We are a small workshop that builds arms to order for research laboratories, one customer at a time. The next customers want a modular snake arm: a slender robot arm that bends along its whole length. It has to carry a camera or light gripper through an opening, round an obstacle and partly back on itself.

A typical job is a few seconds of movement, then minutes of holding still while someone works near the tip. If the power fails or the stop button is pressed, the arm must not drop its load, and it must still know its position afterwards.

The customer's controller supplies 24 V for the motors, a separate 24 V logic feed that stays on during a stop, and an RS-485 bus. The customer makes the mount and the tool plate to suit the arm. A failed section should be replaceable in the laboratory.

| Need | Target or limit |
|---|---|
| Volume | 2 arms a year |
| Reach from mount | at least 700 mm |
| Payload, arm level and straight | 0.96 kg |
| Total bend, in any direction | at least 160° |
| Tightest curve, on the centre line | 300 mm radius or less |
| Opening it passes when straight | 110 mm diameter |
| Mass, the customer's carrier allowance | 3.84 kg |
| Rated motor output, all motors | 64 W at 24 V |
| Swinging a bend once round, unloaded | 20 s or less |
| Power off | holds the loaded pose |
| After a stop | position kept |
| Changing a section | within an hour, hand tools |
| Surroundings | indoors, dry, 10 to 35 °C |
| Parts and shop work | under €20,000 an arm |

# The design

## What the root has to carry

The root sets the sizes. I size with 3.85 kg, the estimated sum of the pieces, and 700 mm of reach, with the payload's centre at the tip face.

- **Level, at the root face:** 3.85 × 9.81 × 0.35 + 0.96 × 9.81 × 0.7 = 19.8 N m.
- **Level, at the first bend, 50 mm out:** about 17.5 N m.
- **Twist:** with the first four modules bent 90° sideways and the rest straight, the payload acts 0.555 m off the root axis and the arm's weight 0.226 m. That gives 9.4 × 0.555 + 37.8 × 0.226 = 14 N m, and it reverses when the arm curls the other way.

## How to bend without dropping the load

| Option | At the root | Verdict |
|---|---|---|
| Driven hinges | 17.5 N m. A 0.65 N m gearmotor needs another 32:1, through which its 0.1 N m of drag holds only about 3.8 N m | Needs brakes on the inner hinges |
| Cords from outside | 21 cords, three to each of seven two-way bends; 17.5 / 0.035 = 500 N at 35 mm radius | Winches add mass and cost |
| Two rotating wedges | 17.5 × tan 11.5° = 3.6 N m per wedge, plus friction | Chosen: about two thirds of the hinges' gearing, though the inner drives need brakes too |

Each module has two bases tied by a passive universal joint, with two slanted cylinders between them. Turning the cylinders against each other tilts the module from 0 to 23°; turning them together swings the tilt round. The universal joint stops the bases from rotating, so the cables only bend and no slip rings are needed.

Eight modules with an 11.25° slant would bend 180° and reach 800 mm, but weigh about 4.4 kg, 15% over the allowance. Six with a 13.5° slant would still bend 162°, save two more motors and weigh about 3.85 × 6/7 = 3.3 kg, plus 0.1 kg for longer cylinders and studs. With the first bend 58 mm out, each root wedge would then need 15.9 × tan 13.5° = 3.8 N m, which is harder to hold. I take seven modules, 100 mm long, with an 11.5° slant, and keep six in reserve in case the mass cannot be saved elsewhere.

## Bearings that slip, but not too easily

PTFE rings carry the cylinders on the bases and on each other. Rolling bearings would cut the friction, but then only the gearhead's drag, about 2.5 N m at the cylinder, would oppose the 3.6 N m. As the inner drives need brakes in any case, it is the cost limit that speaks for plain rings.

## A backbone in tension

The shell takes compression and the universal joint takes pull and twist. With the shell bearing on one edge, the pull is 19.8 / 0.0363 = 545 N. The contact spreads over an arc, which shortens the lever, so I use 640 N.

The bought 15 mm universal joint is rated at 25 N m static, against 14. A steel stud in each base holds it, with a tongue in a slot for the twist and a 4 mm cross pin through a solid 10 mm spigot.

Three disc springs in series, pressed 0.4 mm, preload each module to an estimated 540 N. They follow the PTFE: 0.5% creep in 11 mm of it is only 0.055 mm. A preload of 640 N would nearly stop the root opening under load, but at a friction coefficient of 0.10 it costs every drive 0.10 × 640 × (0.0363 + 0.034) = 4.5 N m of its 7.4 rated, against 3.8 at 540 N.

## Fourteen equal drives

Fourteen motors of 4 W give 56 W, within the 64 W limit. The bought gearmotor gives 0.4 N m rated, 0.65 peak, at 86 rpm. Spur gears add 41/14 × 89/12 = 21.7:1 at 85% efficiency:

| At the cylinder | Value |
|---|---|
| Rated, peak | 7.4, 12.0 N m |
| Speed | 24°/s |
| Root lift, friction 0.10 | 3.6 + 0.10 × 640 × 0.0703 = 8.1 N m, plus up to 1.6 in the radial ring |

The root lift is over the rating but under the peak, so it is short-time work. All axes have the same gears and share their spares, but an inner drive must only be given a motor with a brake.

The 17 mm motor stands 32.5 mm behind its base and passes through an 18 mm hole in the neighbour. The two motors of a joint lie on opposite sides. An idler reaches through a gap in the base wall to the internal ring gear. At 12 N m the ring's teeth carry 12 / 0.03115 = 385 N.

## Making fourteen sets without moulds

Two arms a year cannot pay for moulds or dies.

| Pieces | Material | Process and what it asks |
|---|---|---|
| Bases | 7075-T6 | Turned, milled from both sides; rounded pocket corners |
| Cylinders, clamp rings | 7075-T6 | Turned, milled; slanted faces cut on angle plates |
| Ring gears | 7075-T6, hard anodised | Turned, broached; teeth open at both ends |
| Thrust, radial and slant rings | PTFE | Turned from tube |
| Studs | 42CrMo4 | Turned, milled, cross-reamed |
| Pinions, wheels, idlers, layshafts | 16MnCr5 | Hobbed, case-hardened, ground; run-out beside the teeth |
| Gear plates | 7075-T6 | Laser cut; locating holes reamed |
| Short standoffs | 7075-T6 | Hexagon bar, pilots turned |
| Control boards | FR4 | Etched, placed, reflowed |

Gearmotors, universal joints, bushes, needle bearings, springs, connectors and screws are bought.

## Cables and lost positions

Eight round boards sit in the recesses between bases and at the two ends. Red and black 14 AWG leads carry motor power; fourteen motors at their 0.38 A limit draw 5.3 A. A ten-way ribbon carries RS-485, the enable line and the separate logic supply, so the encoders keep their count through a stop. A reed switch and a magnet give each cylinder a home mark.

If all power fails, relays short the motors to stop them, and each board counts on and then saves its counts in lasting memory. Its 500 µF of capacitors give 0.5 × 0.0005 × (24² − 10²) = 0.12 J, which runs its 1.2 W for barely 0.1 s. That leaves nothing for the capacitors' tolerance, so larger ones must be fitted.

The looms pass beside the universal joint. Their folds let a board or module stand 45 mm off while it is plugged in.

## Closing and opening a module

1. Build the gear train in each base, with the motor from behind, and fit the thrust ring.
2. Pin both studs to the universal joint and clamp one in the first base.
3. Lower on the two cylinders with the slant ring between them, then the second base, threading the looms.
4. Fit shims, disc springs and shoulder screw from behind. The shims are right when the screw comes home two thirds of a turn after the end play is gone.
5. Plug in and screw down the board, then join modules with two dowels and six M3 screws.

To change a section, undo the lug screws at its ends and unplug it.

## Check against the brief

| Target | Verdict |
|---|---|
| 2 a year | Met: no dedicated moulds or dies |
| Reach 700 mm | Met: 7 × 100 = 700 mm |
| Payload 0.96 kg | To be tested: the root may stall if PTFE friction reaches about 0.14, where lifting takes 3.6 + 6.3 + 2.2 = 12.1 N m against 12.0 peak, and sooner with the mass of brakes and looms. If the rings rub that hard, the drives need a higher gear ratio before release, for which the 15 s swing leaves some room |
| Bend 160° | Met: 7 × 23 = 161° |
| Curve 300 mm | Met: 50 / sin 11.5° = 251 mm |
| Opening 110 mm | Met: 95 mm over the lugs |
| Mass 3.84 kg | Missed: about 3.85 kg estimated, 0.01 kg over before the brakes, the looms and the parts on the boards, spent on backbone, gears and bearings. The power leads alone add about 14 × 0.14 m × 23 g/m = 45 g. This excess, and the mass of all these, must come off the bases and cylinders or be asked of the buyer; failing that, six modules would save about 0.4 kg |
| 64 W, 24 V | Met: 14 × 4 = 56 W |
| Swing 20 s | To be tested: 360 / 24 = 15 s at rated speed. With the arm level the root drives need about 2.3 N m for its own weight, 0.10 × 540 × 0.0363 = 2.0 for the thrust ring and 0.8 for the radial ring, 5.1 in all against 7.4 rated; the slant ring does not slip, as both cylinders turn together |
| Holds without power | Missed at low friction, and to be tested: level and straight, at friction 0.05, gearhead and rings give 2.5 + 0.05 × 545 × 0.0703 = 4.4 N m against 3.6. With the root module bent sideways, both cylinders can turn together without slip at the slant ring, and 2.5 + 0.05 × 545 × 0.0363 = 3.5 N m only just covers the 3.4 needed; at friction 0.04 it is 3.3 N m and falls short. Every drive that the gearhead's drag alone cannot hold needs a spring-applied motor brake, which adds length, mass and cost; whether it passes the neighbour's 18 mm hole and clears the power leads behind it is still to be checked. The model that follows has no brakes; it must not be released before they are fitted and the stud has passed its life test |
| Position after a stop | Met after a stop, as the logic feed stays on; missed if all power fails, since the saved counts are true only while the axes stay put, and without brakes the inner ones may slip. Tests must show that the motors stop within the boards' 0.1 s and, by pushing, that unpowered axes stay put |
| Section change in an hour | To be tested |
| Indoors, 10 to 35 °C | Dry use suits the open shell; preload over temperature to be tested |
| €20,000 | Not costed; served by plain rings, brushed gearmotors and repeated parts, with the brakes still to be added; bought pieces and shop hours must be priced before an arm is offered |

Known trade-offs:

- The root module opens slightly under full load, because its pull exceeds the preload. Tip sag from rings and springs is estimated at 4.5 mm, rising to 7.5 mm once settled.
- The root thrust ring may see 5.5 MPa at its edge, where PTFE yields at 10 to 12.
- The stud's pin hole beds in slightly at first full load, and its life under reversing twist is an estimate. As a break would drop the arm, a stud pinned in its universal joint must first pass a life test at 18 N m each way under 800 N of pull, at least a quarter above its load, which leaves room for the brakes' mass.
- The disc springs slide in an unhardened aluminium bore.
- Some screw heads sit close to walls.
- A tool at the tip must clear the projecting motor and connectors.

design.py (build123d, millimetres) builds the pieces and their assembly, and ends with product, the parts list, where each made piece names the folder of its shop programs. Its other words: bodies: what moves as one, the first standing still; joins: how the copies of a body hold; joints: a tree, each at 0 in the pose drawn; loops: pins that close a linkage; couples: gears, screws, belts and cables; cables: drawn only; order: each copy with the way it comes from, and how far; show: about six seconds of the product at work; stands: false if it is held, hung or bolted down; mounted: what a wall, door or bench holds; yearly: how many are made in a year; spec: the ratings, loads, sizes and flows of such a product; drives: what moves each axis; tools: tool points with their payload. Part 1 of 2:

FILE: design.py
"""Modular snake arm: seven modules, each with two bases tied by a universal joint and two driven wedge cylinders between them."""

import math
from typing import NamedTuple

from build123d import *


class Teeth(NamedTuple):
    module: float
    count: int
    shift: float = 0

    @property
    def pitch_r(self):
        return self.module * self.count / 2

    @property
    def tip_r(self):
        return self.pitch_r + self.module * (self.shift + 1)

    @property
    def root_r(self):
        return self.pitch_r + self.module * (self.shift - 1.25)


# Module. Heights (_Z, _TOP) count from the back face of a base, angles (_AT) from its ribbon window or from a cylinder's tall side.
CENTRE_Z = 50
CUT_ANGLE = 11.5
PLAY = 0.1
SLIP = 0.03
TIGHT = 0.02
LEAD_IN = 0.4
EDGE = 0.3
CORNER_R = 2.6  # inside corners of the pockets
DOWEL = (2, 6)  # ISO 8734, m6, tight in H7; two locate each joint face, and one clocks the rings of each cylinder

# All modules are built alike, ribbon windows in line, so the lugs line up and the tip's motor stands opposite the root's
ROOT_PLACE = (300, 0, 125)
ROOT_TURN = (-10, -26.5, 179)
POSE = [(209, 104), (166, 48), (194, -10), (116, 94), (51, 12), (8, 9), (19, -3)]

# Threads: pitch by size
PITCH = {2: 0.4, 2.5: 0.45, 3: 0.5, 5: 0.8}
DRILL_POINT = 118

# Base
RING_D = 77
LUG_T = 4
LUG_COUNT = 6
LUG_PCD = 87
LUG_W = 8
LUG_FILLET = 3.5
LUG_SCREW = 3
LUG_SCREW_L = 8
LUG_HOLE_D = 3.4
LUG_DRILLED_AT = 90
LUG_TAPPED_AT = 30
FACE_DOWEL_R = 36
SHOULDER_D = 69
SHOULDER_TOP = 7.5
WALL_D = 59
BASE_TOP = 25
POCKET_D = 56.5
RECESS_D = 60
RECESS_DEPTH = 6.3
HOLLOW_R = 27.3  # the shoulder is hollowed behind the mouth of the recess, between the bosses
HOLLOW_W = 12
HOLLOW_SWEEP = 138
FLOOR_Z = 8
FLOOR_TOP = 10.5
BOSS_W = 17.8
BOSS_CORNER_R = 4.5
RIB_T = 1.5
RIB_AT = 47
POST_R = 3
POST_CIRCLE_R = 26
GAP_W = 16
MOTOR_OFFSET = 18
MOTOR_HOLE_D = 16.6
VISITOR_HOLE_D = 18  # passes the neighbour's motor
LEAD_XY = (-9.4, 15.3)  # its leads come down beside it
LEAD_HOLE_D = 5.4
RIBBON_X = 18
RIBBON_WINDOW_X = 12
RIBBON_WINDOW_W = 23
RIBBON_WINDOW_R = 27
POWER_XY = (-17.5, 12.5)
POWER_SLOT = (14, 8)  # passes an XT30 plug
REED_AT = 163
REED_R = 26.8
REED_D = 2.7
REED_L = 10
REED_HOLE_D = 2.8
PAD_D = 8.4  # under the floor, round the layshaft's bush
SHORT_STANDOFF_AT = (173, 298)
RIM_SCREW_AT = 240
LONG_STANDOFFS = ((16.5, 172), (24.3, 319))  # radius, angle
SMALL_SCREW = 2
SMALL_SCREW_L = 5
SMALL_TAP_DEPTH = 4.6
PILOT_SEAT_DEPTH = 2.5
POST_TAP_DEPTH = 8
BOARD_SCREW_AT = 118
BOARD_SEAT_Z = 1  # two seats leave room for the thickest board

# Backbone. It alone carries the arm's twist, 14 N m at the root, since the cylinders slip on each other.
# The tongue of each stud lies in a slot of its base, so every module is built without twist
STUD_D = 10
STUD_Z = 14.5
STUD_LEAD = 1
STUD_NECK_D = 8.5
STUD_NECK_R = 1.5
STUD_TAP_DEPTH = 12
STUD_DRILL_DEPTH = 15  # the hole ends in the neck: the spigot is solid round the cross pin, which passes the twist both ways
TONGUE_D = 16  # as turned
TONGUE_L = 13
TONGUE_W = 9
TONGUE_Z = 20.5
STUD_TRAVEL = 0.5  # free under stud and tongue; at the root side of a module a shim fills it
STUD_SCREW = 5
STUD_SCREW_L = 10
STUD_SCREW_HOLE_D = 6.4
STUD_COUNTERBORE_D = 16.2  # it guides the disc springs by their rims, after DIN 2093
WASHER = (5.3, 10, 1)  # ISO 7089 M5: bore, outside, thickness
SEAT_SHIM = (5.1, 9.9, STUD_TRAVEL)  # DIN 988, 5 x 10
SPRING_SHIM = (10.1, 16, 0.5)  # DIN 988, 10 x 16: a pack that is made up for each module, in steps of 0.05
# At the tip side a shoulder screw, tightened home on the stud, presses three disc springs in series: about 540 N on the three PTFE rings.
# The stack follows the rings as they creep, warm and cool, and bears the backbone's pull within its working travel
DISC_SPRING = (8.2, 16, 0.9)  # DIN 2093 A
DISC_SPRING_FREE = 1.25
DISC_SPRING_COUNT = 3
SPRING_PRESSED = 0.4  # of the stack's 1.05 to flat
SHOULDER_SCREW = (6, 6)  # ISO 7379: the shoulder's diameter and length
SHOULDER_SCREW_NECK = (3.9, 2.4)
SHOULDER_SCREW_THREAD_L = 9.5
JOINT_D = 15  # a 9.5 joint breaks under the loaded arm's twist
JOINT_L = 38
JOINT_BORE_DEPTH = 10.5
JOINT_HUB_L = 12
JOINT_EAR_W = 7.2
JOINT_EAR_ROOT_W = 11
JOINT_FORK_W = 8.4
JOINT_PIN_D = 4.5
YOKE_AT = -45  # half of the right angle between the forks falls to each base
CROSS_PIN = (4, 14)  # ISO 8734
CROSS_PIN_IN = 5

# Rings and cylinders
THRUST_T = 4
FLANGE_D = 76
CLAMP_T = 5
CLAMP_BORE = 65
RING_GEAR_T = 3
SLOT_SPANS = ((68, 15), (97, 46), (157, 46), (217, 46), (277, 46), (337, 46))  # start and sweep of the slots that lighten the covered faces, between the screws
CLAMP_SLOT = (4, 4)  # width, depth
CLAMP_SLOT_SHORT = 1.5  # degrees off each end, which leave the countersinks their wall
RING_GEAR_SLOT = (2.5, RING_GEAR_T)
FLANGE_SLOT = (2, 2.5)
RING_SCREW_COUNT = 6
RING_SCREW_PCD = 71
RING_SCREW_AT = 30
RING_SCREW_L = 10
RING_SCREW_HEAD_D = 4.5
RING_SCREW_SUNK = 0.8
RING_TAP_DEPTH = 3.4
RING_DRILL_DEPTH = 4.1  # the thread lies wholly in the flange; the drill nicks the body above it
RING_DOWEL_AT = 45
RING_DOWEL_DEPTH = 2.5
SMALL_HOLE_D = 2.2
MAGNET_AT = 60
MAGNET_D = 2.5
MAGNET_L = 5
MAGNET_HOLE_D = 2.6
FLANGE_T = 3.5
BODY_D = 72
BORE_D = 60.5
SEAT_D = 67.4
SEAT_DEPTH = 8.5
SEAT_STOP_D = 64.4
RADIAL_W = 3.5
RADIAL_TIGHT = 0.09  # the ring gear also shuts the radial ring in, and the cylinders the slant ring
RADIAL_PLAY = 0.3  # pressing takes a third of it
RELIEF_D = 69
RELIEF_SPAN = (9.5, 23.5)
LIP_T = 2.5
UNDERCUT_D = 68.2
UNDERCUT_H = 13.5
WINDOW_W = 13
WINDOW_START = 8.3
WINDOW_LENGTHS = (25.5, 22.5, 18.5, 15.5, 13.5)  # from the tall side round to the short side, alike both ways
SLANT_T = 3
SPIGOT_D = 64
SPIGOT_H = 1.5
SLEEVE_D = 63.5
SLEEVE_H = 2

# Gears: 41/14 x 89/12 = 21.7, greased on assembly
PINION = Teeth(0.5, 14, 0.4)
WHEEL = Teeth(0.5, 41, -0.4)
LAY_PINION = Teeth(0.7, 12, 0.4)
IDLER = Teeth(0.7, 19)
RING = Teeth(0.7, 89)
PRESSURE_ANGLE = 20
BACKLASH = 0.04
RING_BACKLASH = 0.12  # outlasts the cylinder's radial play and the anodising
ROOT_SPREAD = 0.3  # share of the tooth space that the feet of the teeth take
RING_BORE = 61.2
RING_ROOT_D = 64.1
RING_W = 7.5  # the teeth run on in a skirt, which centres the ring gear in its cylinder
RING_RIM_BORE = 64.8
TOOTH_LEAD = 0.8  # on the ends that meet when a cylinder is put on
LAYSHAFT_R = 18.8
IDLER_CENTRES = 11.13  # to the layshaft; the shifted pinion stands off
IDLER_Z = 12.5
IDLER_W = 8
IDLER_HUB_D = 9.6
LAY_PINION_OVER = 0.2  # at each end of the idler's teeth
HUB_Z = 27
HUB_L = 4
PINION_W = 4
PINION_HUB_D = 6  # under the tooth roots, so that the hob runs out
PINION_BORE_DEPTH = 7
WHEEL_W = 3.5
WHEEL_HUB_D = 8
WHEEL_BORE = 5
WHEEL_HOLES = (6, 4, 12.2)  # count, diameter, circle
WHEEL_PIN = (2, 8)  # ISO 8752
WHEEL_PIN_WALL = 0.4
COLLAR_D = 6
SHAFT_D = 3
FLAT_DEPTH = 0.5
SET_SCREW_L = 2
SET_SCREW_AT = 305
FOOT_BUSH = (4, 5.5, 4)  # ISO 3547: bore, outside, length
TOP_BUSH = (3, 4.5, 3)
NEEDLE_BEARING = (4, 8, 8)  # HK0408
NEEDLE_D = 1.5
NEEDLE_COUNT = 8
NEEDLE_CUP_T = 0.5
IDLER_AXLE = (4, 20)  # ISO 8734

# Gear plates. The pilots of the two short standoffs pin both plates to the base
LOWER_PLATE_T = 1.5
UPPER_PLATE_T = 2.5
PLATE_R = 29
PLATE_CORNER_R = 2.5
LOWER_PLATE_EDGE = ((-35, 6.6), (-22.5, 6.6), (-20.5, -2), (-12, -2), (-9.5, -5.6), (7, -5.6), (10, -13), (18.5, -25), (18.5, -35), (-35, -35))
COLLAR_PASS_D = 7
UPPER_PLATE_BAND = (13.5, 22.5)
UPPER_PLATE_EARS = ((160, 183), (288, 329))
PLATE_HOLE_D = 2.7
PLATE_SCREW = 2.5
PLATE_SCREW_L = 6
STANDOFF_SCREW_L = 20
SHORT_STANDOFF = (5, 9)  # across flats, length
PILOT_D = 4
PILOT_L = 2
LONG_STANDOFF = (4, 25, 3)  # across flats, length, stud

# Gearmotor
GEARHEAD_D = 16
GEARHEAD_L = 23.5
GEARHEAD_BOSS = (7, 1)
GEARHEAD_PCD = 11
GEARHEAD_TAP_DEPTH = 4.5
MOTOR_D = 17
MOTOR_L = 24
ENCODER_L = 8.5
ENCODER_STUB = (2, 1.5)
MOTOR_SHAFT_L = 8
MOTOR_FLAT_L = 6

# Board and its connectors
BOARD_D = 59
BOARD_T = 1.6
HEADER = (8.9, 20.3, 9.5)  # IEC 60603-13, ten ways
RIBBON_PLUG = (6.2, 17.4, 10.5)
HEADER_DEPTH = 6.5
POWER_SOCKET = (5.2, 10.2, 9)  # XT30
POWER_PLUG = (4, 9, 12.4)
POWER_CAP_L = 7  # it shuts the live socket at the tip
POWER_DEPTH = 5.5
POWER_PIN_PITCH = 5
POWER_PIN_D = 1.8
SMALL_SOCKET = (4.25, 2.9)  # JST SH, side entry: depth, height
SMALL_PLUG = (5, 1.8)
SMALL_DEPTH = 3
MOTOR_WAYS = 8
REED_WAYS = 2
MOTOR_SOCKET_XY = (-7, 6)  # middle of the mouth
REED_SOCKET_XY = (-24.2, -1)
RIBBON_WAYS = 10
RIBBON_PITCH = 1.27
TAIL = [(7, -12), (21, -23), (33, -36), (31, -49), (30, -63), (35, -85)]  # the hanging ribbon, across and down from the root plug
TAIL_END_X = 37
TAIL_TWIST = (-90, 40)  # of its width about the vertical, at the root and at the plug
RIBBON_EXIT = 8.5  # behind the face of a plug


def polar(radius, angle):
    return (radius * math.cos(math.radians(angle)), radius * math.sin(math.radians(angle)))


def corner_angle(a, b, opposite):
    return math.degrees(math.acos((a * a + b * b - opposite * opposite) / (2 * a * b)))


def bearing(start, end):
    return math.degrees(math.atan2(end[1] - start[1], end[0] - start[0]))


CLAMP_Z = LUG_T + THRUST_T
RING_GEAR_Z = CLAMP_Z + CLAMP_T
CYLINDER_Z = RING_GEAR_Z + RING_GEAR_T
RADIAL_Z = CYLINDER_Z + SEAT_DEPTH - RADIAL_W
RING_GEAR_L = RADIAL_Z - RING_GEAR_Z
UNDERCUT_X = -(SLANT_T / 2 + LIP_T + UNDERCUT_H / 2) * math.tan(math.radians(CUT_ANGLE))  # its middle lies on the cylinder's axis
YOKE_Z = CENTRE_Z - JOINT_L / 2
STUD_SEAT_Z = STUD_Z - STUD_TRAVEL
SLOT_Z = TONGUE_Z - STUD_TRAVEL
DISC_SPRING_FITTED = DISC_SPRING_FREE - SPRING_PRESSED / DISC_SPRING_COUNT
SPRING_SEAT_Z = STUD_Z - SHOULDER_SCREW[1] + DISC_SPRING_COUNT * DISC_SPRING_FITTED
STUD_COUNTERBORE_Z = SPRING_SEAT_Z + SPRING_SHIM[2]
PAD_Z = FLOOR_TOP - FOOT_BUSH[2]
LOWER_PLATE_TOP = BASE_TOP + LOWER_PLATE_T
UPPER_PLATE_Z = LOWER_PLATE_TOP + SHORT_STANDOFF[1]
UPPER_PLATE_TOP = UPPER_PLATE_Z + UPPER_PLATE_T
ENCODER_Z = BASE_TOP - GEARHEAD_L - MOTOR_L - ENCODER_L
IDLER_R = RING.pitch_r - IDLER.pitch_r
LAYSHAFT_AT = 270 - corner_angle(MOTOR_OFFSET, LAYSHAFT_R, PINION.pitch_r + WHEEL.pitch_r)
IDLER_AT = LAYSHAFT_AT - corner_angle(LAYSHAFT_R, IDLER_R, IDLER_CENTRES)
MOTOR_XY = (0, -MOTOR_OFFSET)
VISITOR_XY = (0, MOTOR_OFFSET)
LAYSHAFT_XY = polar(LAYSHAFT_R, LAYSHAFT_AT)
IDLER_XY = polar(IDLER_R, IDLER_AT)
REED_XY = polar(REED_R, REED_AT)
REED_Z = CLAMP_Z + CLAMP_T / 2  # the magnet passes one end of the reed, since a pole that faces its middle does not close it
RIM_SCREW_XY = polar(POST_CIRCLE_R, RIM_SCREW_AT)
SHORT_STANDOFF_XY = [polar(POST_CIRCLE_R, at) for at in SHORT_STANDOFF_AT]
LONG_STANDOFF_XY = [polar(*place) for place in LONG_STANDOFFS]
BOARD_SCREW_XY = [polar(POST_CIRCLE_R, BOARD_SCREW_AT + half) for half in (0, 180)]
HOLLOW_SPANS = [(BOARD_SCREW_AT + middle - HOLLOW_SWEEP / 2, HOLLOW_SWEEP) for middle in (90, 270)]
MOTOR_SCREW_XY = [(0, -MOTOR_OFFSET + side * GEARHEAD_PCD / 2) for side in (1, -1)]
LUG_DRILLED_XY = [polar(LUG_PCD / 2, LUG_DRILLED_AT + 720 / LUG_COUNT * k) for k in range(LUG_COUNT // 2)]
LUG_TAPPED_XY = [polar(LUG_PCD / 2, LUG_TAPPED_AT + 720 / LUG_COUNT * k) for k in range(LUG_COUNT // 2)]
FACE_DOWEL_XY, FACE_SOCKET_XY = (0, FACE_DOWEL_R), (0, -FACE_DOWEL_R)  # a base's own dowel, and the neighbour's
RING_SCREW_XY = [polar(RING_SCREW_PCD / 2, RING_SCREW_AT + 360 / RING_SCREW_COUNT * k) for k in range(RING_SCREW_COUNT)]
RING_DOWEL_XY = polar(RING_SCREW_PCD / 2, RING_DOWEL_AT)
CLAMP_SLOT_SPANS = [(start + CLAMP_SLOT_SHORT, sweep - 2 * CLAMP_SLOT_SHORT) for start, sweep in SLOT_SPANS]
WHEEL_HOLE_XY = [polar(WHEEL_HOLES[2] / 2, 360 / WHEEL_HOLES[0] * k) for k in range(WHEEL_HOLES[0])]
WINDOW_COUNT = 2 * len(WINDOW_LENGTHS)
WINDOWS = [((k + 0.5) * 360 / WINDOW_COUNT, length) for k, length in enumerate(WINDOW_LENGTHS + WINDOW_LENGTHS[::-1])]
SLANT = Pos(0, 0, CENTRE_Z - CYLINDER_Z) * Rot(0, -CUT_ANGLE, 0)  # the joint centre and its plane, on a cylinder
UP = (Align.CENTER, Align.CENTER, Align.MIN)
DOWN = (Align.CENTER, Align.CENTER, Align.MAX)
FLIP = Rot(180, 0, 0)
ACROSS = Rot(0, 90, 0)  # lays z along x


def drilled_depth(size, tap_depth):
    return tap_depth + 2 * PITCH[size]


def point_length(diameter):
    """How far the point of a drill stands ahead of its full diameter."""
    return diameter / 2 / math.tan(math.radians(DRILL_POINT / 2))


def turned(profile):
    """A body of revolution about z from its (radius, z) corners."""
    with BuildPart() as body:
        with BuildSketch(Plane.XZ):
            Polygon(*profile, align=None)
        revolve(axis=Axis.Z)
    return body.part


def blind_hole(diameter, depth):
    """A hole down from z = 0, with the drill's point."""
    return turned([(0, 0), (diameter / 2, 0), (diameter / 2, -depth), (0, -depth - point_length(diameter))])


def tapped_hole(size, tap_depth, drill_depth=None):
    """A blind tapped hole down from z = 0, with its tap drill and the drill's point."""
    core, depth = size - PITCH[size], drill_depth or drilled_depth(size, tap_depth)
    return turned([(0, 0), (size / 2, 0), (size / 2, -tap_depth), (core / 2, -tap_depth), (core / 2, -depth), (0, -depth - point_length(core))])


def rims(part, diameter, z):
    """The circular edges of that diameter at that height."""
    return [e for e in part.edges().filter_by(GeomType.CIRCLE) if abs(2 * e.radius - diameter) < 0.01 and abs(e.arc_center.Z - z) < 0.01]


def corners(sketch):
    """The vertices at which an outline kinks."""
    ends = [(edge @ end, edge % end) for edge in sketch.edges() for end in (0, 1)]

    def kinks(vertex):
        first, second = [tangent for place, tangent in ends if (place - Vector(vertex)).length < 1e-4]
        return abs(first.dot(second)) < 0.999

    return [vertex for vertex in sketch.vertices() if kinks(vertex)]


def tooth_half_angle(teeth, backlash, radius):
    """Half the angle that an involute tooth covers at a radius."""
    pressure = math.radians(PRESSURE_ANGLE)
    roll = math.acos(min(1, teeth.pitch_r * math.cos(pressure) / radius))
    at_pitch = (math.pi / 2 + 2 * teeth.shift * math.tan(pressure)) / teeth.count - backlash / (2 * teeth.pitch_r)
    return math.degrees(at_pitch + math.tan(pressure) - pressure - math.tan(roll) + roll)


def gear_sketch(teeth, backlash=BACKLASH, radii=None):
    """An involute gear with a tooth on +x."""
    root_r, tip_r = radii or (teeth.root_r, teeth.tip_r)
    foot_r = max(root_r, teeth.pitch_r * math.cos(math.radians(PRESSURE_ANGLE)))
    flank = [(r, tooth_half_angle(teeth, backlash, r)) for r in (foot_r, (foot_r + tip_r) / 2, tip_r)]
    foot, step = flank[0][1], 360 / teeth.count
    root = foot + ROOT_SPREAD * (step / 2 - foot) * (foot_r > root_r)
    with BuildSketch() as gear:
        with BuildLine():
            for k in range(teeth.count):
                for side in (-1, 1):
                    ThreePointArc(*[polar(r, k * step + side * half) for r, half in flank])
                    if foot_r > root_r:
                        Line(polar(root_r, k * step + side * root), polar(foot_r, k * step + side * foot))
                CenterArc((0, 0), tip_r, k * step - flank[2][1], 2 * flank[2][1])
                CenterArc((0, 0), root_r, k * step + root, step - 2 * root)
        make_face()
    return gear.sketch


def ring_teeth_sketch():
    """The opening of the ring gear, with a tooth space on +x."""
    return gear_sketch(RING, -RING_BACKLASH, (RING_BORE / 2, RING_ROOT_D / 2))


def lug_plate_sketch():
    with BuildSketch() as plate:
        Circle(RING_D / 2)
        with PolarLocations(LUG_PCD / 2 - LUG_W / 2, LUG_COUNT, LUG_TAPPED_AT):
            SlotCenterToCenter(LUG_W, LUG_W)
        fillet(corners(plate), LUG_FILLET)
    return plate.sketch


def recess_sketch(diameter):
    """The board recess, with the two bosses that carry the board."""
    with BuildSketch() as recess:
        Circle(diameter / 2)
        with PolarLocations(POST_CIRCLE_R + POST_R, 2, BOARD_SCREW_AT):
            SlotCenterToCenter(2 * POST_R, 2 * POST_R, mode=Mode.SUBTRACT)
        offset(amount=-CORNER_R)
        offset(amount=CORNER_R)
    return recess.sketch


def arc_slots_sketch(radius, spans, width):
    with BuildSketch() as slots:
        for start, sweep in spans:
            SlotArc(CenterArc((0, 0), radius, start, sweep, mode=Mode.PRIVATE), width)
    return slots.sketch


def ring_slots_sketch(width):
    return arc_slots_sketch(RING_SCREW_PCD / 2, SLOT_SPANS, width)


def gear_pocket_sketch():
    """The room inside the wall, round the centre boss, its rib and the posts, open to the ring gear at the idler."""
    with BuildSketch() as pocket:
        Circle(POCKET_D / 2)
        with Locations(RIM_SCREW_XY, SHORT_STANDOFF_XY[1]):
            Circle(POST_R, mode=Mode.SUBTRACT)
        SlotArc(CenterArc((0, 0), POST_CIRCLE_R, REED_AT, SHORT_STANDOFF_AT[0] - REED_AT, mode=Mode.PRIVATE), 2 * POST_R, mode=Mode.SUBTRACT)
        RectangleRounded(BOSS_W, BOSS_W, BOSS_CORNER_R, mode=Mode.SUBTRACT)
        Rectangle(POCKET_D, RIB_T, rotation=RIB_AT, align=(Align.MIN, Align.CENTER), mode=Mode.SUBTRACT)
        fillet(corners(pocket), CORNER_R)
        with Locations(polar(IDLER_R + GAP_W / 2, IDLER_AT)):
            SlotCenterToCenter(GAP_W, GAP_W, rotation=IDLER_AT)
    return pocket.sketch


def visitor_sketch():
    """The hole for the neighbour's motor, with a lobe for its leads."""
    with BuildSketch() as hole:
        with Locations(VISITOR_XY):
            Circle(VISITOR_HOLE_D / 2)
        with Locations(LEAD_XY):
            Circle(LEAD_HOLE_D / 2)
    return hole.sketch


def floor_openings_sketch():
    with BuildSketch() as openings:
        with Locations((RIBBON_WINDOW_X, 0)):
            Rectangle(RIBBON_WINDOW_R, RIBBON_WINDOW_W, align=(Align.MIN, Align.CENTER))
        Circle(RIBBON_WINDOW_R, mode=Mode.INTERSECT)
        fillet(corners(openings), CORNER_R)
        with Locations(MOTOR_XY):
            Circle(MOTOR_HOLE_D / 2)
        with Locations(POWER_XY):
            SlotOverall(*POWER_SLOT, rotation=90)
        add(visitor_sketch())
    return openings.sketch


# Through holes of the base: diameter, places
BASE_HOLES = [
    (FOOT_BUSH[1], [LAYSHAFT_XY]), (IDLER_AXLE[0] - TIGHT, [IDLER_XY]), (REED_HOLE_D, [REED_XY]), (PLATE_SCREW, LONG_STANDOFF_XY),
    (LUG_HOLE_D, LUG_DRILLED_XY), (LUG_SCREW, LUG_TAPPED_XY), (DOWEL[0], [FACE_DOWEL_XY]), (DOWEL[0] + TIGHT, [FACE_SOCKET_XY])]


def make_base():
    with BuildPart() as base:
        extrude(lug_plate_sketch(), amount=LUG_T)
        Cylinder(SHOULDER_D / 2, SHOULDER_TOP, align=UP)
        Cylinder(WALL_D / 2, BASE_TOP, align=UP)
        chamfer(rims(base, WALL_D, BASE_TOP) + rims(base, SHOULDER_D, SHOULDER_TOP), LEAD_IN)
        Cylinder(RECESS_D / 2, BOARD_SEAT_Z, align=UP, mode=Mode.SUBTRACT)
        extrude(recess_sketch(RECESS_D), amount=RECESS_DEPTH, mode=Mode.SUBTRACT)
        extrude(recess_sketch(POCKET_D), amount=FLOOR_Z, mode=Mode.SUBTRACT)
        extrude(Pos(0, 0, BOARD_SEAT_Z) * arc_slots_sketch(HOLLOW_R, HOLLOW_SPANS, HOLLOW_W), amount=RECESS_DEPTH - BOARD_SEAT_Z, dir=(0, 0, 1), mode=Mode.SUBTRACT)
        with Locations((*LAYSHAFT_XY, PAD_Z)):
            Cylinder(PAD_D / 2, FLOOR_Z - PAD_Z, align=UP)
        extrude(Pos(0, 0, FLOOR_TOP) * gear_pocket_sketch(), amount=BASE_TOP, dir=(0, 0, 1), mode=Mode.SUBTRACT)
        extrude(Pos(0, 0, FLOOR_Z) * floor_openings_sketch(), amount=FLOOR_TOP - FLOOR_Z, dir=(0, 0, 1), mode=Mode.SUBTRACT)
        # seat of the stud, the slot for its tongue, and its screw from the back
        Cylinder(STUD_COUNTERBORE_D / 2, STUD_COUNTERBORE_Z, align=UP, mode=Mode.SUBTRACT)
        chamfer(rims(base, STUD_COUNTERBORE_D, FLOOR_Z), EDGE)
        Hole(STUD_SCREW_HOLE_D / 2)
        with Locations((0, 0, BASE_TOP)):
            Hole(STUD_D / 2, BASE_TOP - STUD_SEAT_Z)
        chamfer(rims(base, STUD_D, BASE_TOP), STUD_LEAD)
        with BuildSketch(Plane.YZ):
            half = [(TONGUE_W / 2, SLOT_Z), (TONGUE_W / 2, BASE_TOP - LEAD_IN), (TONGUE_W / 2 + LEAD_IN, BASE_TOP)]
            Polygon(*half, *[(-y, z) for y, z in half[::-1]], align=None)
        extrude(amount=BOSS_W / 2 + PLAY, both=True, mode=Mode.SUBTRACT)
        for diameter, places in BASE_HOLES:
            with Locations(*places):
                Hole(diameter / 2)
        with Locations((*RIM_SCREW_XY, BASE_TOP)):
            add(tapped_hole(SMALL_SCREW, SMALL_TAP_DEPTH), mode=Mode.SUBTRACT)
        with Locations(*[(x, y, BASE_TOP) for x, y in SHORT_STANDOFF_XY]):
            add(tapped_hole(PLATE_SCREW, POST_TAP_DEPTH), mode=Mode.SUBTRACT)
            Hole(PILOT_D / 2, PILOT_SEAT_DEPTH)
        with Locations(*[Pos(x, y, BOARD_SEAT_Z) * FLIP for x, y in BOARD_SCREW_XY]):
            add(tapped_hole(SMALL_SCREW, SMALL_TAP_DEPTH), mode=Mode.SUBTRACT)
    return base.part


def wedge_tube(top):
    """What both cylinders share, cut off at a height above the joint's plane."""
    with BuildPart() as tube:
        Cylinder(FLANGE_D / 2, FLANGE_T, align=UP)
        Cylinder(BODY_D / 2, CENTRE_Z, align=UP)
        Hole(BORE_D / 2)
        Cylinder(SEAT_STOP_D / 2, RELIEF_SPAN[0], align=UP, mode=Mode.SUBTRACT)
        Cylinder(SEAT_D / 2, SEAT_DEPTH, align=UP, mode=Mode.SUBTRACT)
        chamfer(rims(tube, SEAT_D, 0), EDGE)
        with Locations((0, 0, RELIEF_SPAN[0])):
            Cylinder(RELIEF_D / 2, RELIEF_SPAN[1] - RELIEF_SPAN[0], align=UP, mode=Mode.SUBTRACT)
        with Locations(SLANT * Pos(UNDERCUT_X, 0, -SLANT_T / 2 - LIP_T)):
            Cylinder(UNDERCUT_D / 2, UNDERCUT_H, align=DOWN, mode=Mode.SUBTRACT)
        split(bisect_by=Plane(SLANT).offset(top), keep=Keep.BOTTOM)
        for angle, length in WINDOWS:
            with BuildSketch(Plane((0, 0, WINDOW_START + length / 2), x_dir=(0, 0, 1), z_dir=(*polar(1, angle), 0))):
                SlotOverall(length, WINDOW_W)
            extrude(amount=BODY_D, mode=Mode.SUBTRACT)
        with Locations(*[Pos(x, y) * FLIP for x, y in RING_SCREW_XY]):
            add(tapped_hole(SMALL_SCREW, RING_TAP_DEPTH, RING_DRILL_DEPTH), mode=Mode.SUBTRACT)
        with Locations(Pos(*RING_DOWEL_XY) * FLIP):
            add(blind_hole(DOWEL[0] + TIGHT, RING_DOWEL_DEPTH), mode=Mode.SUBTRACT)
        extrude(ring_slots_sketch(FLANGE_SLOT[0]), amount=FLANGE_SLOT[1], dir=(0, 0, 1), mode=Mode.SUBTRACT)
    return tube.part


def make_spigot_cylinder():
    with BuildPart() as cylinder:
        add(wedge_tube(SPIGOT_H - SLANT_T / 2))
        with Locations(SLANT * Pos(0, 0, -SLANT_T / 2)):
            r = (SPIGOT_D + RADIAL_TIGHT) / 2
            add(turned([(r, 0), (RING_D / 2, 0), (RING_D / 2, SPIGOT_H + LEAD_IN), (r - 2 * LEAD_IN, SPIGOT_H + LEAD_IN), (r, SPIGOT_H - LEAD_IN)]), mode=Mode.SUBTRACT)
    return cylinder.part


def make_socket_cylinder():
    with BuildPart() as cylinder:
        add(wedge_tube(-SLANT_T / 2))
        with Locations(SLANT * Pos(0, 0, -SLANT_T / 2)):
            r, depth = SLEEVE_D / 2 + PLAY, LIP_T + 1
            add(turned([(0, -depth), (r, -depth), (r, -EDGE), (r + 2 * EDGE, EDGE), (0, EDGE)]), mode=Mode.SUBTRACT)
    return cylinder.part


def make_slant_ring():
    with BuildPart() as ring:
        Cylinder(BODY_D / 2, SLANT_T, align=UP)
        Cylinder(SLEEVE_D / 2, SLANT_T + SLEEVE_H, align=UP)
        Hole(BORE_D / 2)
        Cylinder(SPIGOT_D / 2, SPIGOT_H + 2 * PLAY, align=UP, mode=Mode.SUBTRACT)
        chamfer(rims(ring, SLEEVE_D, SLANT_T + SLEEVE_H), LEAD_IN)
        chamfer(rims(ring, SPIGOT_D, 0), EDGE)
    return ring.part


def make_thrust_ring():
    with BuildPart() as ring:
        Cylinder(FLANGE_D / 2, THRUST_T, align=UP)
        Hole((SHOULDER_D + PLAY) / 2)
        chamfer(rims(ring, SHOULDER_D + PLAY, 0), LEAD_IN)
    return ring.part


def make_radial_ring():
    with BuildPart() as ring:
        Cylinder((SEAT_D + RADIAL_TIGHT) / 2, RADIAL_W, align=UP)
        Hole((WALL_D + RADIAL_PLAY) / 2)
        chamfer(rims(ring, SEAT_D + RADIAL_TIGHT, RADIAL_W) + rims(ring, WALL_D + RADIAL_PLAY, 0), LEAD_IN)
    return ring.part


def make_ring_gear():
    with BuildPart() as gear:
        Cylinder(FLANGE_D / 2, RING_GEAR_T, align=UP)
        Cylinder((SEAT_D - PLAY) / 2, RING_GEAR_L, align=UP)
        chamfer(rims(gear, SEAT_D - PLAY, RING_GEAR_L), EDGE)
        with Locations((0, 0, RING_W)):
            Cylinder(RING_RIM_BORE / 2, RING_GEAR_L, align=UP, mode=Mode.SUBTRACT)
        with Locations(*RING_SCREW_XY):
            Hole(SMALL_HOLE_D / 2)
        with Locations(RING_DOWEL_XY):
            Hole(DOWEL[0] / 2)
        extrude(ring_slots_sketch(RING_GEAR_SLOT[0]), amount=RING_GEAR_SLOT[1], dir=(0, 0, 1), mode=Mode.SUBTRACT)
        extrude(ring_teeth_sketch(), amount=RING_W, dir=(0, 0, 1), mode=Mode.SUBTRACT)
        Cone(RING_RIM_BORE / 2, RING_BORE / 2 - PLAY, TOOTH_LEAD, align=UP, mode=Mode.SUBTRACT)
    return gear.part


def make_clamp_ring():
    with BuildPart() as ring:
        Cylinder(RING_D / 2, CLAMP_T, align=UP)
        Hole(CLAMP_BORE / 2)
        chamfer(rims(ring, CLAMP_BORE, 0), LEAD_IN)
        chamfer(rims(ring, RING_D, 0) + rims(ring, RING_D, CLAMP_T), EDGE)
        head, hole = RING_SCREW_HEAD_D / 2, SMALL_HOLE_D / 2
        with Locations(*RING_SCREW_XY):
            Hole(hole)
            add(turned([(0, 0), (head + PLAY / 2, 0), (head + PLAY / 2, RING_SCREW_SUNK - PLAY / 2), (0, RING_SCREW_SUNK + head)]), mode=Mode.SUBTRACT)
        with Locations((*RING_DOWEL_XY, CLAMP_T)):
            add(blind_hole(DOWEL[0] + TIGHT, RING_DOWEL_DEPTH), mode=Mode.SUBTRACT)
        extrude(Pos(0, 0, CLAMP_T) * arc_slots_sketch(RING_SCREW_PCD / 2, CLAMP_SLOT_SPANS, CLAMP_SLOT[0]), amount=CLAMP_SLOT[1], dir=(0, 0, -1), mode=Mode.SUBTRACT)
        with Locations(Pos(0, 0, CLAMP_T / 2) * Rot(0, 0, MAGNET_AT) * ACROSS):
            Cylinder(MAGNET_HOLE_D / 2, RING_D, align=UP, mode=Mode.SUBTRACT)
    return ring.part


def stepped_shaft(steps, lead_in=EDGE):
    """steps: (diameter, height of its top) from z = 0 up."""
    with BuildPart() as shaft:
        for (diameter, top), bottom in zip(steps, [0, *(top for _, top in steps)]):
            with Locations((0, 0, bottom)):
                Cylinder(diameter / 2, top - bottom, align=UP)
        chamfer(rims(shaft, steps[0][0], 0) + rims(shaft, *steps[-1]), lead_in)
    return shaft.part


def above(foot, steps):
    """Steps with their heights counted from a shaft's foot."""
    return [(diameter, round(top - foot, 2)) for diameter, top in steps]


# Layshaft and idler have end play between floor and plate. A gear's blank stands in its steps with less than its root diameter.
LOW_SHOULDER, MID_SHOULDER, HIGH_SHOULDER = FLOOR_TOP + PLAY, BASE_TOP - PLAY, UPPER_PLATE_Z - PLAY
LAY_PINION_Z, LAY_PINION_W = IDLER_Z - LAY_PINION_OVER, IDLER_W + 2 * LAY_PINION_OVER
TOP_JOURNAL = (TOP_BUSH[0] - SLIP, UPPER_PLATE_Z + TOP_BUSH[2])
LAYSHAFT_STEPS = above(PAD_Z, [(FOOT_BUSH[0] - SLIP, LOW_SHOULDER), (COLLAR_D, HUB_Z), (WHEEL_BORE - SLIP, HIGH_SHOULDER), TOP_JOURNAL])
PINION_STEPS = above(HUB_Z, [(PINION_HUB_D, HUB_Z + HUB_L + PINION_W), (TOP_BUSH[1], HIGH_SHOULDER), TOP_JOURNAL])
IDLER_L, IDLER_BORE = MID_SHOULDER - LOW_SHOULDER, NEEDLE_BEARING[1] - TIGHT
STUD_STEPS = above(STUD_Z, [(STUD_D - SLIP, TONGUE_Z), (TONGUE_D, BASE_TOP), (STUD_D - SLIP, YOKE_Z + JOINT_BORE_DEPTH - 2 * PLAY)])
STUD_NECK_Z, STUD_NECK_L = BASE_TOP - STUD_Z, YOKE_Z - BASE_TOP
STUD_FLAT_L = STUD_NECK_Z + STUD_NECK_R
STUD_PIN_Z = YOKE_Z + CROSS_PIN_IN - STUD_Z
STANDOFF_PILOTS = (PILOT_L + LOWER_PLATE_T, PILOT_L)


def make_pinion():
    """It is bonded on the gearhead's shaft, with a set screw on the flat; its journal carries its free end in the upper plate."""
    with BuildPart() as pinion:
        add(stepped_shaft(PINION_STEPS))
        extrude(Pos(0, 0, HUB_L) * gear_sketch(PINION), amount=PINION_W, dir=(0, 0, 1))
        with Locations(FLIP):
            add(blind_hole(SHAFT_D + SLIP, PINION_BORE_DEPTH), mode=Mode.SUBTRACT)
        chamfer(rims(pinion, SHAFT_D + SLIP, 0), EDGE)
        with Locations(Pos(0, 0, HUB_L / 2) * ACROSS):
            Cylinder(SMALL_SCREW / 2, PINION_HUB_D, align=UP, mode=Mode.SUBTRACT)
    return pinion.part


def make_wheel():
    with BuildPart() as wheel:
        Cylinder(WHEEL_HUB_D / 2, HUB_L, align=UP)
        extrude(Pos(0, 0, HUB_L) * gear_sketch(WHEEL), amount=WHEEL_W, dir=(0, 0, 1))
        Hole(WHEEL_BORE / 2)
        chamfer(rims(wheel, WHEEL_BORE, 0), EDGE)
        with Locations(*WHEEL_HOLE_XY):
            Hole(WHEEL_HOLES[1] / 2)
        with Locations(Pos(0, 0, HUB_L / 2) * ACROSS):
            Cylinder(WHEEL_PIN[0] / 2, 2 * WHEEL_HUB_D, mode=Mode.SUBTRACT)
    return wheel.part


def make_layshaft():
    """The second pinion is cut on the shaft."""
    with BuildPart() as shaft:
        add(stepped_shaft(LAYSHAFT_STEPS))
        extrude(Pos(0, 0, LAY_PINION_Z - PAD_Z) * gear_sketch(LAY_PINION), amount=LAY_PINION_W, dir=(0, 0, 1))
        with Locations(Pos(0, 0, HUB_Z + HUB_L / 2 - PAD_Z) * ACROSS):
            Hole(WHEEL_PIN[0] / 2)
    return shaft.part


def make_idler():
    top = IDLER_Z + IDLER_W - LOW_SHOULDER
    with BuildPart() as idler:
        Cylinder(IDLER_HUB_D / 2, IDLER_L, align=UP)
        extrude(Pos(0, 0, top) * gear_sketch(IDLER), amount=IDLER_W, dir=(0, 0, -1))
        add(turned([(IDLER.root_r - PLAY, top), (IDLER.tip_r + PLAY, top - TOOTH_LEAD), (IDLER.tip_r + PLAY, top)]), mode=Mode.SUBTRACT)
        Hole(IDLER_BORE / 2)
        chamfer(rims(idler, IDLER_BORE, IDLER_L), EDGE)
    return idler.part


def make_stud():
    with BuildPart() as stud:
        add(stepped_shaft(STUD_STEPS, STUD_LEAD))
        with BuildSketch(Plane.XZ):
            with Locations((STUD_NECK_D / 2, STUD_NECK_Z)):
                RectangleRounded(STUD_D, STUD_NECK_L, STUD_NECK_R, align=(Align.MIN, Align.MIN))
        revolve(axis=Axis.Z, mode=Mode.SUBTRACT)
        with BuildSketch():
            Circle(TONGUE_D / 2 + PLAY)
            Rectangle(TONGUE_L, TONGUE_W - SLIP, mode=Mode.SUBTRACT)
        extrude(amount=STUD_FLAT_L, mode=Mode.SUBTRACT)
        with Locations(FLIP):
            add(tapped_hole(STUD_SCREW, STUD_TAP_DEPTH, STUD_DRILL_DEPTH), mode=Mode.SUBTRACT)
        with Locations(Pos(0, 0, STUD_PIN_Z) * Rot(90, 0, 0)):
            Hole((CROSS_PIN[0] - TIGHT) / 2)
    return stud.part


def make_short_standoff():
    """The hexagon stands on z = 0, with a pilot at each end; the screw passes through it into the base."""
    (flats, length), (low, high) = SHORT_STANDOFF, STANDOFF_PILOTS
    with BuildPart() as standoff:
        with BuildSketch():
            RegularPolygon(flats / 2, 6, major_radius=False)
        extrude(amount=length)
        with Locations((0, 0, -low)):
            add(stepped_shaft([(PILOT_D - TIGHT, low + length + high)]))
        Hole(PLATE_HOLE_D / 2)
    return standoff.part


def lower_plate_sketch():
    with BuildSketch() as plate:
        Polygon(*LOWER_PLATE_EDGE[::-1], align=None)
        Circle(PLATE_R, mode=Mode.INTERSECT)
        fillet(corners(plate), PLATE_CORNER_R)
    return plate.sketch


def upper_plate_sketch():
    (first, _), (_, last) = UPPER_PLATE_EARS
    inner, outer = UPPER_PLATE_BAND
    with BuildSketch() as plate:
        for radius, (start, end) in ((outer, (first, last)), *[(PLATE_R, ear) for ear in UPPER_PLATE_EARS]):
            with BuildLine():
                arc = CenterArc((0, 0), radius, start, end - start)
                Polyline(arc @ 1, (0, 0), arc @ 0)
            make_face()
        Circle(inner, mode=Mode.SUBTRACT)
        fillet(corners(plate), PLATE_CORNER_R)
    return plate.sketch


# Holes of the gear plates: diameter, places
LOWER_PLATE_CUT = [(COLLAR_PASS_D, [LAYSHAFT_XY])]
LOWER_PLATE_DRILLED = [(SMALL_HOLE_D, [RIM_SCREW_XY, *MOTOR_SCREW_XY])]
LOWER_PLATE_REAMED = [(PILOT_D, SHORT_STANDOFF_XY), (IDLER_AXLE[0] + SLIP, [IDLER_XY]), (GEARHEAD_BOSS[0], [MOTOR_XY])]
UPPER_PLATE_DRILLED = [(PLATE_HOLE_D, LONG_STANDOFF_XY)]
UPPER_PLATE_REAMED = [(PILOT_D, SHORT_STANDOFF_XY), (TOP_BUSH[1], [LAYSHAFT_XY, MOTOR_XY])]


def holed_plate(outline, thickness, holes):
    with BuildPart() as plate:
        extrude(outline, amount=thickness, dir=(0, 0, 1))
        for diameter, places in holes:
            with Locations(*places):
                Hole(diameter / 2)
    return plate.part


def make_lower_gear_plate():
    return holed_plate(lower_plate_sketch(), LOWER_PLATE_T, LOWER_PLATE_CUT + LOWER_PLATE_DRILLED + LOWER_PLATE_REAMED)


def make_upper_gear_plate():
    return holed_plate(upper_plate_sketch(), UPPER_PLATE_T, UPPER_PLATE_DRILLED + UPPER_PLATE_REAMED)


def board_sketch():
    with BuildSketch() as board:
        Circle(BOARD_D / 2)
        with Locations(MOTOR_XY):
            Circle(VISITOR_HOLE_D / 2, mode=Mode.SUBTRACT)
        add(visitor_sketch(), mode=Mode.SUBTRACT)
    return board.sketch


def make_control_board():
    with BuildPart() as board:
        extrude(board_sketch(), amount=BOARD_T, dir=(0, 0, 1))
        with Locations(*BOARD_SCREW_XY):
            Hole(SMALL_HOLE_D / 2)
        with Locations(POWER_XY, (POWER_XY[0], -POWER_XY[1])):
            with GridLocations(0, POWER_PIN_PITCH, 1, 2):
                Hole(POWER_PIN_D / 2)
    return board.part


# Bought pieces


def make_gearhead():
    with BuildPart() as gearhead:
        Cylinder(GEARHEAD_D / 2, GEARHEAD_L, align=DOWN)
        chamfer(rims(gearhead, GEARHEAD_D, 0), LEAD_IN)
        Cylinder((GEARHEAD_BOSS[0] - SLIP) / 2, GEARHEAD_BOSS[1], align=UP)
        Cylinder(SHAFT_D / 2 + SLIP, 4 * GEARHEAD_TAP_DEPTH, mode=Mode.SUBTRACT)
        with PolarLocations(GEARHEAD_PCD / 2, 2, 90):
            Hole(SMALL_SCREW / 2, GEARHEAD_TAP_DEPTH)
    return gearhead.part


def make_motor():
    with BuildPart() as motor:
        Cylinder(MOTOR_D / 2, MOTOR_L, align=DOWN)
        chamfer(rims(motor, MOTOR_D, 0), LEAD_IN)
    return motor.part

def make_encoder():
    with BuildPart() as encoder:
        Cylinder(MOTOR_D / 2, ENCODER_L, align=UP)
        fillet(rims(encoder, MOTOR_D, 0), 2 * LEAD_IN)
        Cylinder(ENCODER_STUB[0] / 2, ENCODER_STUB[1], align=DOWN)
    return encoder.part


def make_motor_shaft():
    inside = 2 * GEARHEAD_TAP_DEPTH - PLAY
    with BuildPart() as shaft:
        with Locations((0, 0, -inside)):
            Cylinder(SHAFT_D / 2, inside + MOTOR_SHAFT_L, align=UP)
        chamfer(rims(shaft, SHAFT_D, MOTOR_SHAFT_L), EDGE)
        with Locations((SHAFT_D / 2, 0, MOTOR_SHAFT_L)):
            Box(2 * FLAT_DEPTH, SHAFT_D, MOTOR_FLAT_L, align=DOWN, mode=Mode.SUBTRACT)
    return shaft.part


def make_joint_yoke():
    """The joint centre is the origin; the hub points down and the ears stand on the x axis."""
    fork = JOINT_HUB_L - JOINT_L / 2
    with BuildPart() as yoke:
        with BuildSketch(Plane.YZ):
            with Locations((0, fork)):
                Rectangle(2 * JOINT_D, JOINT_HUB_L, align=(Align.CENTER, Align.MAX))
            Polygon((-JOINT_EAR_ROOT_W / 2, fork), (JOINT_EAR_ROOT_W / 2, fork), (JOINT_EAR_W / 2, 0), (-JOINT_EAR_W / 2, 0), align=None)
            Circle(JOINT_EAR_W / 2)
        extrude(amount=JOINT_D, both=True)
        Cylinder(JOINT_D / 2, 2 * JOINT_L, mode=Mode.INTERSECT)
        Box(JOINT_FORK_W, JOINT_D, -2 * fork, mode=Mode.SUBTRACT)
        with Locations((0, 0, -JOINT_L / 2)):
            Cylinder(STUD_D / 2, JOINT_BORE_DEPTH, align=UP, mode=Mode.SUBTRACT)
        chamfer(rims(yoke, STUD_D, -JOINT_L / 2), LEAD_IN)
        with Locations(ACROSS):
            Hole(JOINT_PIN_D / 2 + SLIP)
        with Locations(Pos(0, 0, CROSS_PIN_IN - JOINT_L / 2) * Rot(0, 0, 90 - YOKE_AT) * ACROSS):
            Hole(CROSS_PIN[0] / 2)
    return yoke.part


def make_joint_cross():
    with BuildPart() as cross:
        Box(JOINT_FORK_W - PLAY, JOINT_FORK_W - PLAY, JOINT_EAR_W)
        chamfer(cross.edges().filter_by(Axis.Z), 3 * LEAD_IN)
        Cylinder(JOINT_PIN_D / 2, JOINT_D - 2 * LEAD_IN, rotation=(0, 90, 0))
        Cylinder(JOINT_PIN_D / 2, JOINT_D - 2 * LEAD_IN, rotation=(90, 0, 0))
    return cross.part


def make_long_standoff():
    flats, length, stud = LONG_STANDOFF
    with BuildPart() as standoff:
        with BuildSketch():
            RegularPolygon(flats / 2, 6, major_radius=False)
        extrude(amount=length)
        Cylinder(PLATE_SCREW / 2, stud, align=DOWN)
        with Locations((0, 0, length)):
            Hole(PLATE_SCREW / 2, PLATE_SCREW_L)
    return standoff.part


def screw(size, length, head, key, key_depth):
    """head: its (radius, z) corners from the shank outward. key: across the hexagon socket, or 0 for a cross recess."""
    top = head[-1][1]
    with BuildPart() as part:
        add(turned([(0, -length), (size * 0.38, -length), (size / 2, size * 0.12 - length), *head, (0, top)]))
        with BuildSketch(Plane.XY.offset(top)):
            if key:
                RegularPolygon(key / 2, 6, major_radius=False)
            else:
                Rectangle(size, size / 4)
                Rectangle(size / 4, size)
        extrude(amount=-key_depth, mode=Mode.SUBTRACT)
    return part.part


def pan_screw(size, length, height):
    return screw(size, length, [(size / 2, 0), (size, 0), (size, 0.45 * height), (0.6 * size, height)], 0, height / 2)


def make_small_screw():
    return pan_screw(SMALL_SCREW, SMALL_SCREW_L, 1.6)


def make_plate_screw():
    return pan_screw(PLATE_SCREW, PLATE_SCREW_L, 2.1)


def make_standoff_screw():
    return pan_screw(PLATE_SCREW, STANDOFF_SCREW_L, 2.1)


def make_lug_screw():
    return screw(LUG_SCREW, LUG_SCREW_L, [(LUG_SCREW / 2, 0), (2.85, 0), (2.85, 0.25), (2.6, 0.66), (2, 1.25), (1.25, 1.65)], 2, 1)


def make_stud_screw():
    return screw(STUD_SCREW, STUD_SCREW_L, [(STUD_SCREW / 2, 0), (4.25, 0), (4.25, 4.5), (3.85, 5)], 4, 2.75)


def make_shoulder_screw():
    """The shoulder's end lies on z = 0."""
    (shoulder, length), (neck, neck_l) = SHOULDER_SCREW, SHOULDER_SCREW_NECK
    shank = [(STUD_SCREW / 2, -neck_l), (neck / 2, -neck_l), (neck / 2, 0), (shoulder / 2, 0), (shoulder / 2, length)]
    return screw(STUD_SCREW, SHOULDER_SCREW_THREAD_L, [*shank, (5, length), (5, length + 4.1), (4.6, length + 4.5)], 3, 2.4)


def make_ring_screw():
    return screw(SMALL_SCREW, RING_SCREW_L, [(SMALL_SCREW / 2, (SMALL_SCREW - RING_SCREW_HEAD_D) / 2), (RING_SCREW_HEAD_D / 2, 0)], 1.3, 0.8)


def make_set_screw():
    return screw(SMALL_SCREW, SET_SCREW_L, [(SMALL_SCREW / 2, 0)], 0.9, 0.8)


def sleeve(bore, outside, length):
    with BuildPart() as part:
        Cylinder(outside / 2, length, align=UP)
        Hole(bore / 2)
    return part.part


def make_stud_washer():
    return sleeve(*WASHER)


def make_seat_shim():
    return sleeve(*SEAT_SHIM)


def make_spring_shim():
    return sleeve(*SPRING_SHIM)


def make_disc_spring():
    """Pressed to its fitted height; its outer edge stands on z = 0."""
    bore, outside, thickness = DISC_SPRING
    return turned([(outside / 2, 0), (outside / 2, thickness), (bore / 2, DISC_SPRING_FITTED), (bore / 2, DISC_SPRING_FITTED - thickness)])


def bush(bore, outside, length):
    with BuildPart() as part:
        add(sleeve(bore, outside, length))
        chamfer(part.edges().filter_by(GeomType.CIRCLE), (outside - bore) / 10)
    return part.part


def make_foot_bush():
    return bush(*FOOT_BUSH)


def make_top_bush():
    return bush(*TOP_BUSH)


def make_needle_cup():
    bore, outside, length = NEEDLE_BEARING
    with BuildPart() as cup:
        Cylinder(outside / 2, length)
        fillet(cup.edges().filter_by(GeomType.CIRCLE), LEAD_IN)
        Cylinder(outside / 2 - NEEDLE_CUP_T, length - 2 * NEEDLE_CUP_T, mode=Mode.SUBTRACT)
        Hole(bore / 2 + EDGE)
    return cup.part


def make_needle_cage():
    bore, _, length = NEEDLE_BEARING
    middle, room = (bore + NEEDLE_D) / 2, length - 2 * NEEDLE_CUP_T
    with BuildPart() as cage:
        Cylinder(middle + EDGE, room - 2 * PLAY)
        Hole(middle - EDGE)
        with PolarLocations(middle, NEEDLE_COUNT):
            Cylinder((NEEDLE_D - TIGHT) / 2, room - 3 * LEAD_IN)
    return cage.part


def rod(diameter, length):
    with BuildPart() as part:
        Cylinder(diameter / 2, length, align=UP)
        chamfer(part.edges().filter_by(GeomType.CIRCLE), diameter / 12)
    return part.part


def make_wheel_pin():
    diameter, length = WHEEL_PIN
    with BuildPart() as pin:
        add(rod(diameter, length))
        Hole(diameter / 2 - WHEEL_PIN_WALL)
        Box(diameter, EDGE, length, align=(Align.MIN, Align.CENTER, Align.MIN), mode=Mode.SUBTRACT)
    return pin.part


def make_cross_pin():
    return rod(*CROSS_PIN)


def make_idler_axle():
    return rod(*IDLER_AXLE)


def make_dowel():
    return rod(*DOWEL)


def make_magnet():
    return rod(MAGNET_D, MAGNET_L)


def make_reed_switch():
    return rod(REED_D, REED_L)


def make_ribbon_header():
    with BuildPart() as header:
        Box(*HEADER, align=UP)
        with Locations((0, 0, HEADER[2])):
            Box(*RIBBON_PLUG[:2], HEADER_DEPTH, align=DOWN, mode=Mode.SUBTRACT)
            with Locations((-HEADER[0] / 2, 0)):
                Box(HEADER[0], 4.5, HEADER_DEPTH, align=DOWN, mode=Mode.SUBTRACT)  # key slot
    return header.part


def make_ribbon_plug():
    with BuildPart() as plug:
        Box(RIBBON_PLUG[0] + 2 * TIGHT, *RIBBON_PLUG[1:], align=UP)
        with Locations((-RIBBON_PLUG[0] / 2, 0)):
            Box(1.6, 3.8, HEADER_DEPTH, align=UP)  # key
        with GridLocations(2 * RIBBON_PITCH, 2 * RIBBON_PITCH, 2, RIBBON_WAYS // 2):
            Box(1, 1, HEADER_DEPTH / 2, align=UP, mode=Mode.SUBTRACT)
    return plug.part


def keyed_sketch(width, length):
    """The section of an XT30 connector: square at plus, round at minus."""
    with BuildSketch() as section:
        SlotOverall(length, width, rotation=90)
        Rectangle(width, length / 2, align=(Align.CENTER, Align.MAX))
    return section.sketch


def make_power_socket():
    with BuildPart() as socket:
        extrude(keyed_sketch(*POWER_SOCKET[:2]), amount=POWER_SOCKET[2], dir=(0, 0, 1))
        extrude(Pos(0, 0, POWER_SOCKET[2]) * keyed_sketch(*POWER_PLUG[:2]), amount=POWER_DEPTH, dir=(0, 0, -1), mode=Mode.SUBTRACT)
        with GridLocations(0, POWER_PIN_PITCH, 1, 2):
            Cylinder(POWER_PIN_D / 2 - PLAY, BOARD_T + 1, align=DOWN)
    return socket.part


def keyed_plug(length):
    with BuildPart() as plug:
        extrude(keyed_sketch(POWER_PLUG[0] + 2 * TIGHT, POWER_PLUG[1]), amount=POWER_DEPTH, dir=(0, 0, 1))
        extrude(Pos(0, 0, POWER_DEPTH) * keyed_sketch(*POWER_SOCKET[:2]), amount=length - POWER_DEPTH, dir=(0, 0, 1))
    return plug.part


def make_power_plug():
    return keyed_plug(POWER_PLUG[2])


def make_power_cap():
    return keyed_plug(POWER_CAP_L)


def small_socket(ways):
    """The mouth lies at y = 0 and faces +y."""
    with BuildPart() as socket:
        Box(ways + 2, *SMALL_SOCKET, align=(Align.CENTER, Align.MAX, Align.MIN))
        with Locations((0, 0, SMALL_SOCKET[1] / 2)):
            Box(ways + 1, 2 * SMALL_DEPTH, SMALL_PLUG[1], mode=Mode.SUBTRACT)
    return socket.part


def small_plug(ways):
    with BuildPart() as plug:
        with Locations((0, -SMALL_DEPTH, SMALL_SOCKET[1] / 2)):
            Box(ways + 1 + 2 * TIGHT, *SMALL_PLUG, align=(Align.CENTER, Align.MIN, Align.CENTER))
    return plug.part


def make_motor_socket():
    return small_socket(MOTOR_WAYS)


def make_motor_plug():
    return small_plug(MOTOR_WAYS)


def make_reed_socket():
    return small_socket(REED_WAYS)


def make_reed_plug():
    return small_plug(REED_WAYS)


# Places


def height(z, xy=(0, 0), turn=0):
    return Pos(*xy, z) * Rot(0, 0, turn)


def meshed(angle, teeth, mate, toward, facing):
    """The angle of a gear whose teeth mesh with those of the one at that angle, with its pin or set screw as nearly as can be one way."""
    step = 360 / mate.count
    first = toward + 180 + step / 2 - (angle - toward) * teeth.count / mate.count
    return first + step * round((facing - first) / step)


class Drive:
    """One base with its cylinder and its gear train."""

    def __init__(self, base, turn):
        self.base, self.cylinder, self.yoke = base, base * Rot(0, 0, turn), base * height(CENTRE_Z, turn=YOKE_AT)
        idler = IDLER_AT + (turn - IDLER_AT) * RING.count / IDLER.count
        layshaft = meshed(idler, IDLER, LAY_PINION, bearing(IDLER_XY, LAYSHAFT_XY), LAYSHAFT_AT)
        motor = meshed(layshaft, WHEEL, PINION, bearing(LAYSHAFT_XY, MOTOR_XY), SET_SCREW_AT)
        self.idler, self.layshaft, self.motor = (base * height(0, xy, angle) for xy, angle in ((IDLER_XY, idler), (LAYSHAFT_XY, layshaft), (MOTOR_XY, motor)))
        self.magnet = self.cylinder * height(CLAMP_Z + CLAMP_T / 2, turn=MAGNET_AT)


def lay_out():
    """The fourteen drives from the root out, and each module's slanted plane and joint cross. The universal joint sets the second base."""
    drives, slants, crosses = [], [], []
    base = Location(ROOT_PLACE, ROOT_TURN)
    on_base = height(CYLINDER_Z) * SLANT
    for first_turn, slant_turn in POSE:
        first = Drive(base, first_turn)
        slant = first.cylinder * on_base
        cylinder = Plane(slant * Rot(0, 0, slant_turn) * FLIP * on_base.inverse())
        first_pin = Plane(first.yoke).x_dir
        second_pin = first_pin.cross(cylinder.z_dir).normalized()
        back = Plane(cylinder.origin, x_dir=second_pin, z_dir=cylinder.z_dir).location * Rot(0, 0, -YOKE_AT)
        second = Drive(back, bearing((0, 0), [cylinder.x_dir.dot(axis) for axis in (Plane(back).x_dir, Plane(back).y_dir)]))
        drives += [first, second]
        slants.append(slant)
        crosses.append(Plane(slant.position, x_dir=first_pin, z_dir=first_pin.cross(second_pin)).location)
        base = back * FLIP
    return drives, slants, crosses


DRIVES, SLANTS, CROSSES = lay_out()
FIRSTS, SECONDS = DRIVES[0::2], DRIVES[1::2]  # the root side and the tip side of each module
HOSTS = [DRIVES[0], *SECONDS]  # the bases that carry a board
JOINED = DRIVES[1:-1]  # the bases that are bolted to a neighbour
BOARDS = [d.base * height(BOARD_SEAT_Z - BOARD_T) for d in HOSTS]
# Connectors, but for the motor sockets, stand alike on both faces of a board: one face looks into each base, and one out of each end of the arm
TOPS, BOTTOMS = [board * height(BOARD_T) for board in BOARDS], [board * FLIP for board in BOARDS]
FACES = [(TOPS if d in HOSTS else BOTTOMS)[n // 2] for n, d in enumerate(DRIVES, 1)] + [BOTTOMS[0], BOTTOMS[-1]]
INNER_FACES, ROOT_FACE, TIP_FACE = FACES[:-2], *FACES[-2:]
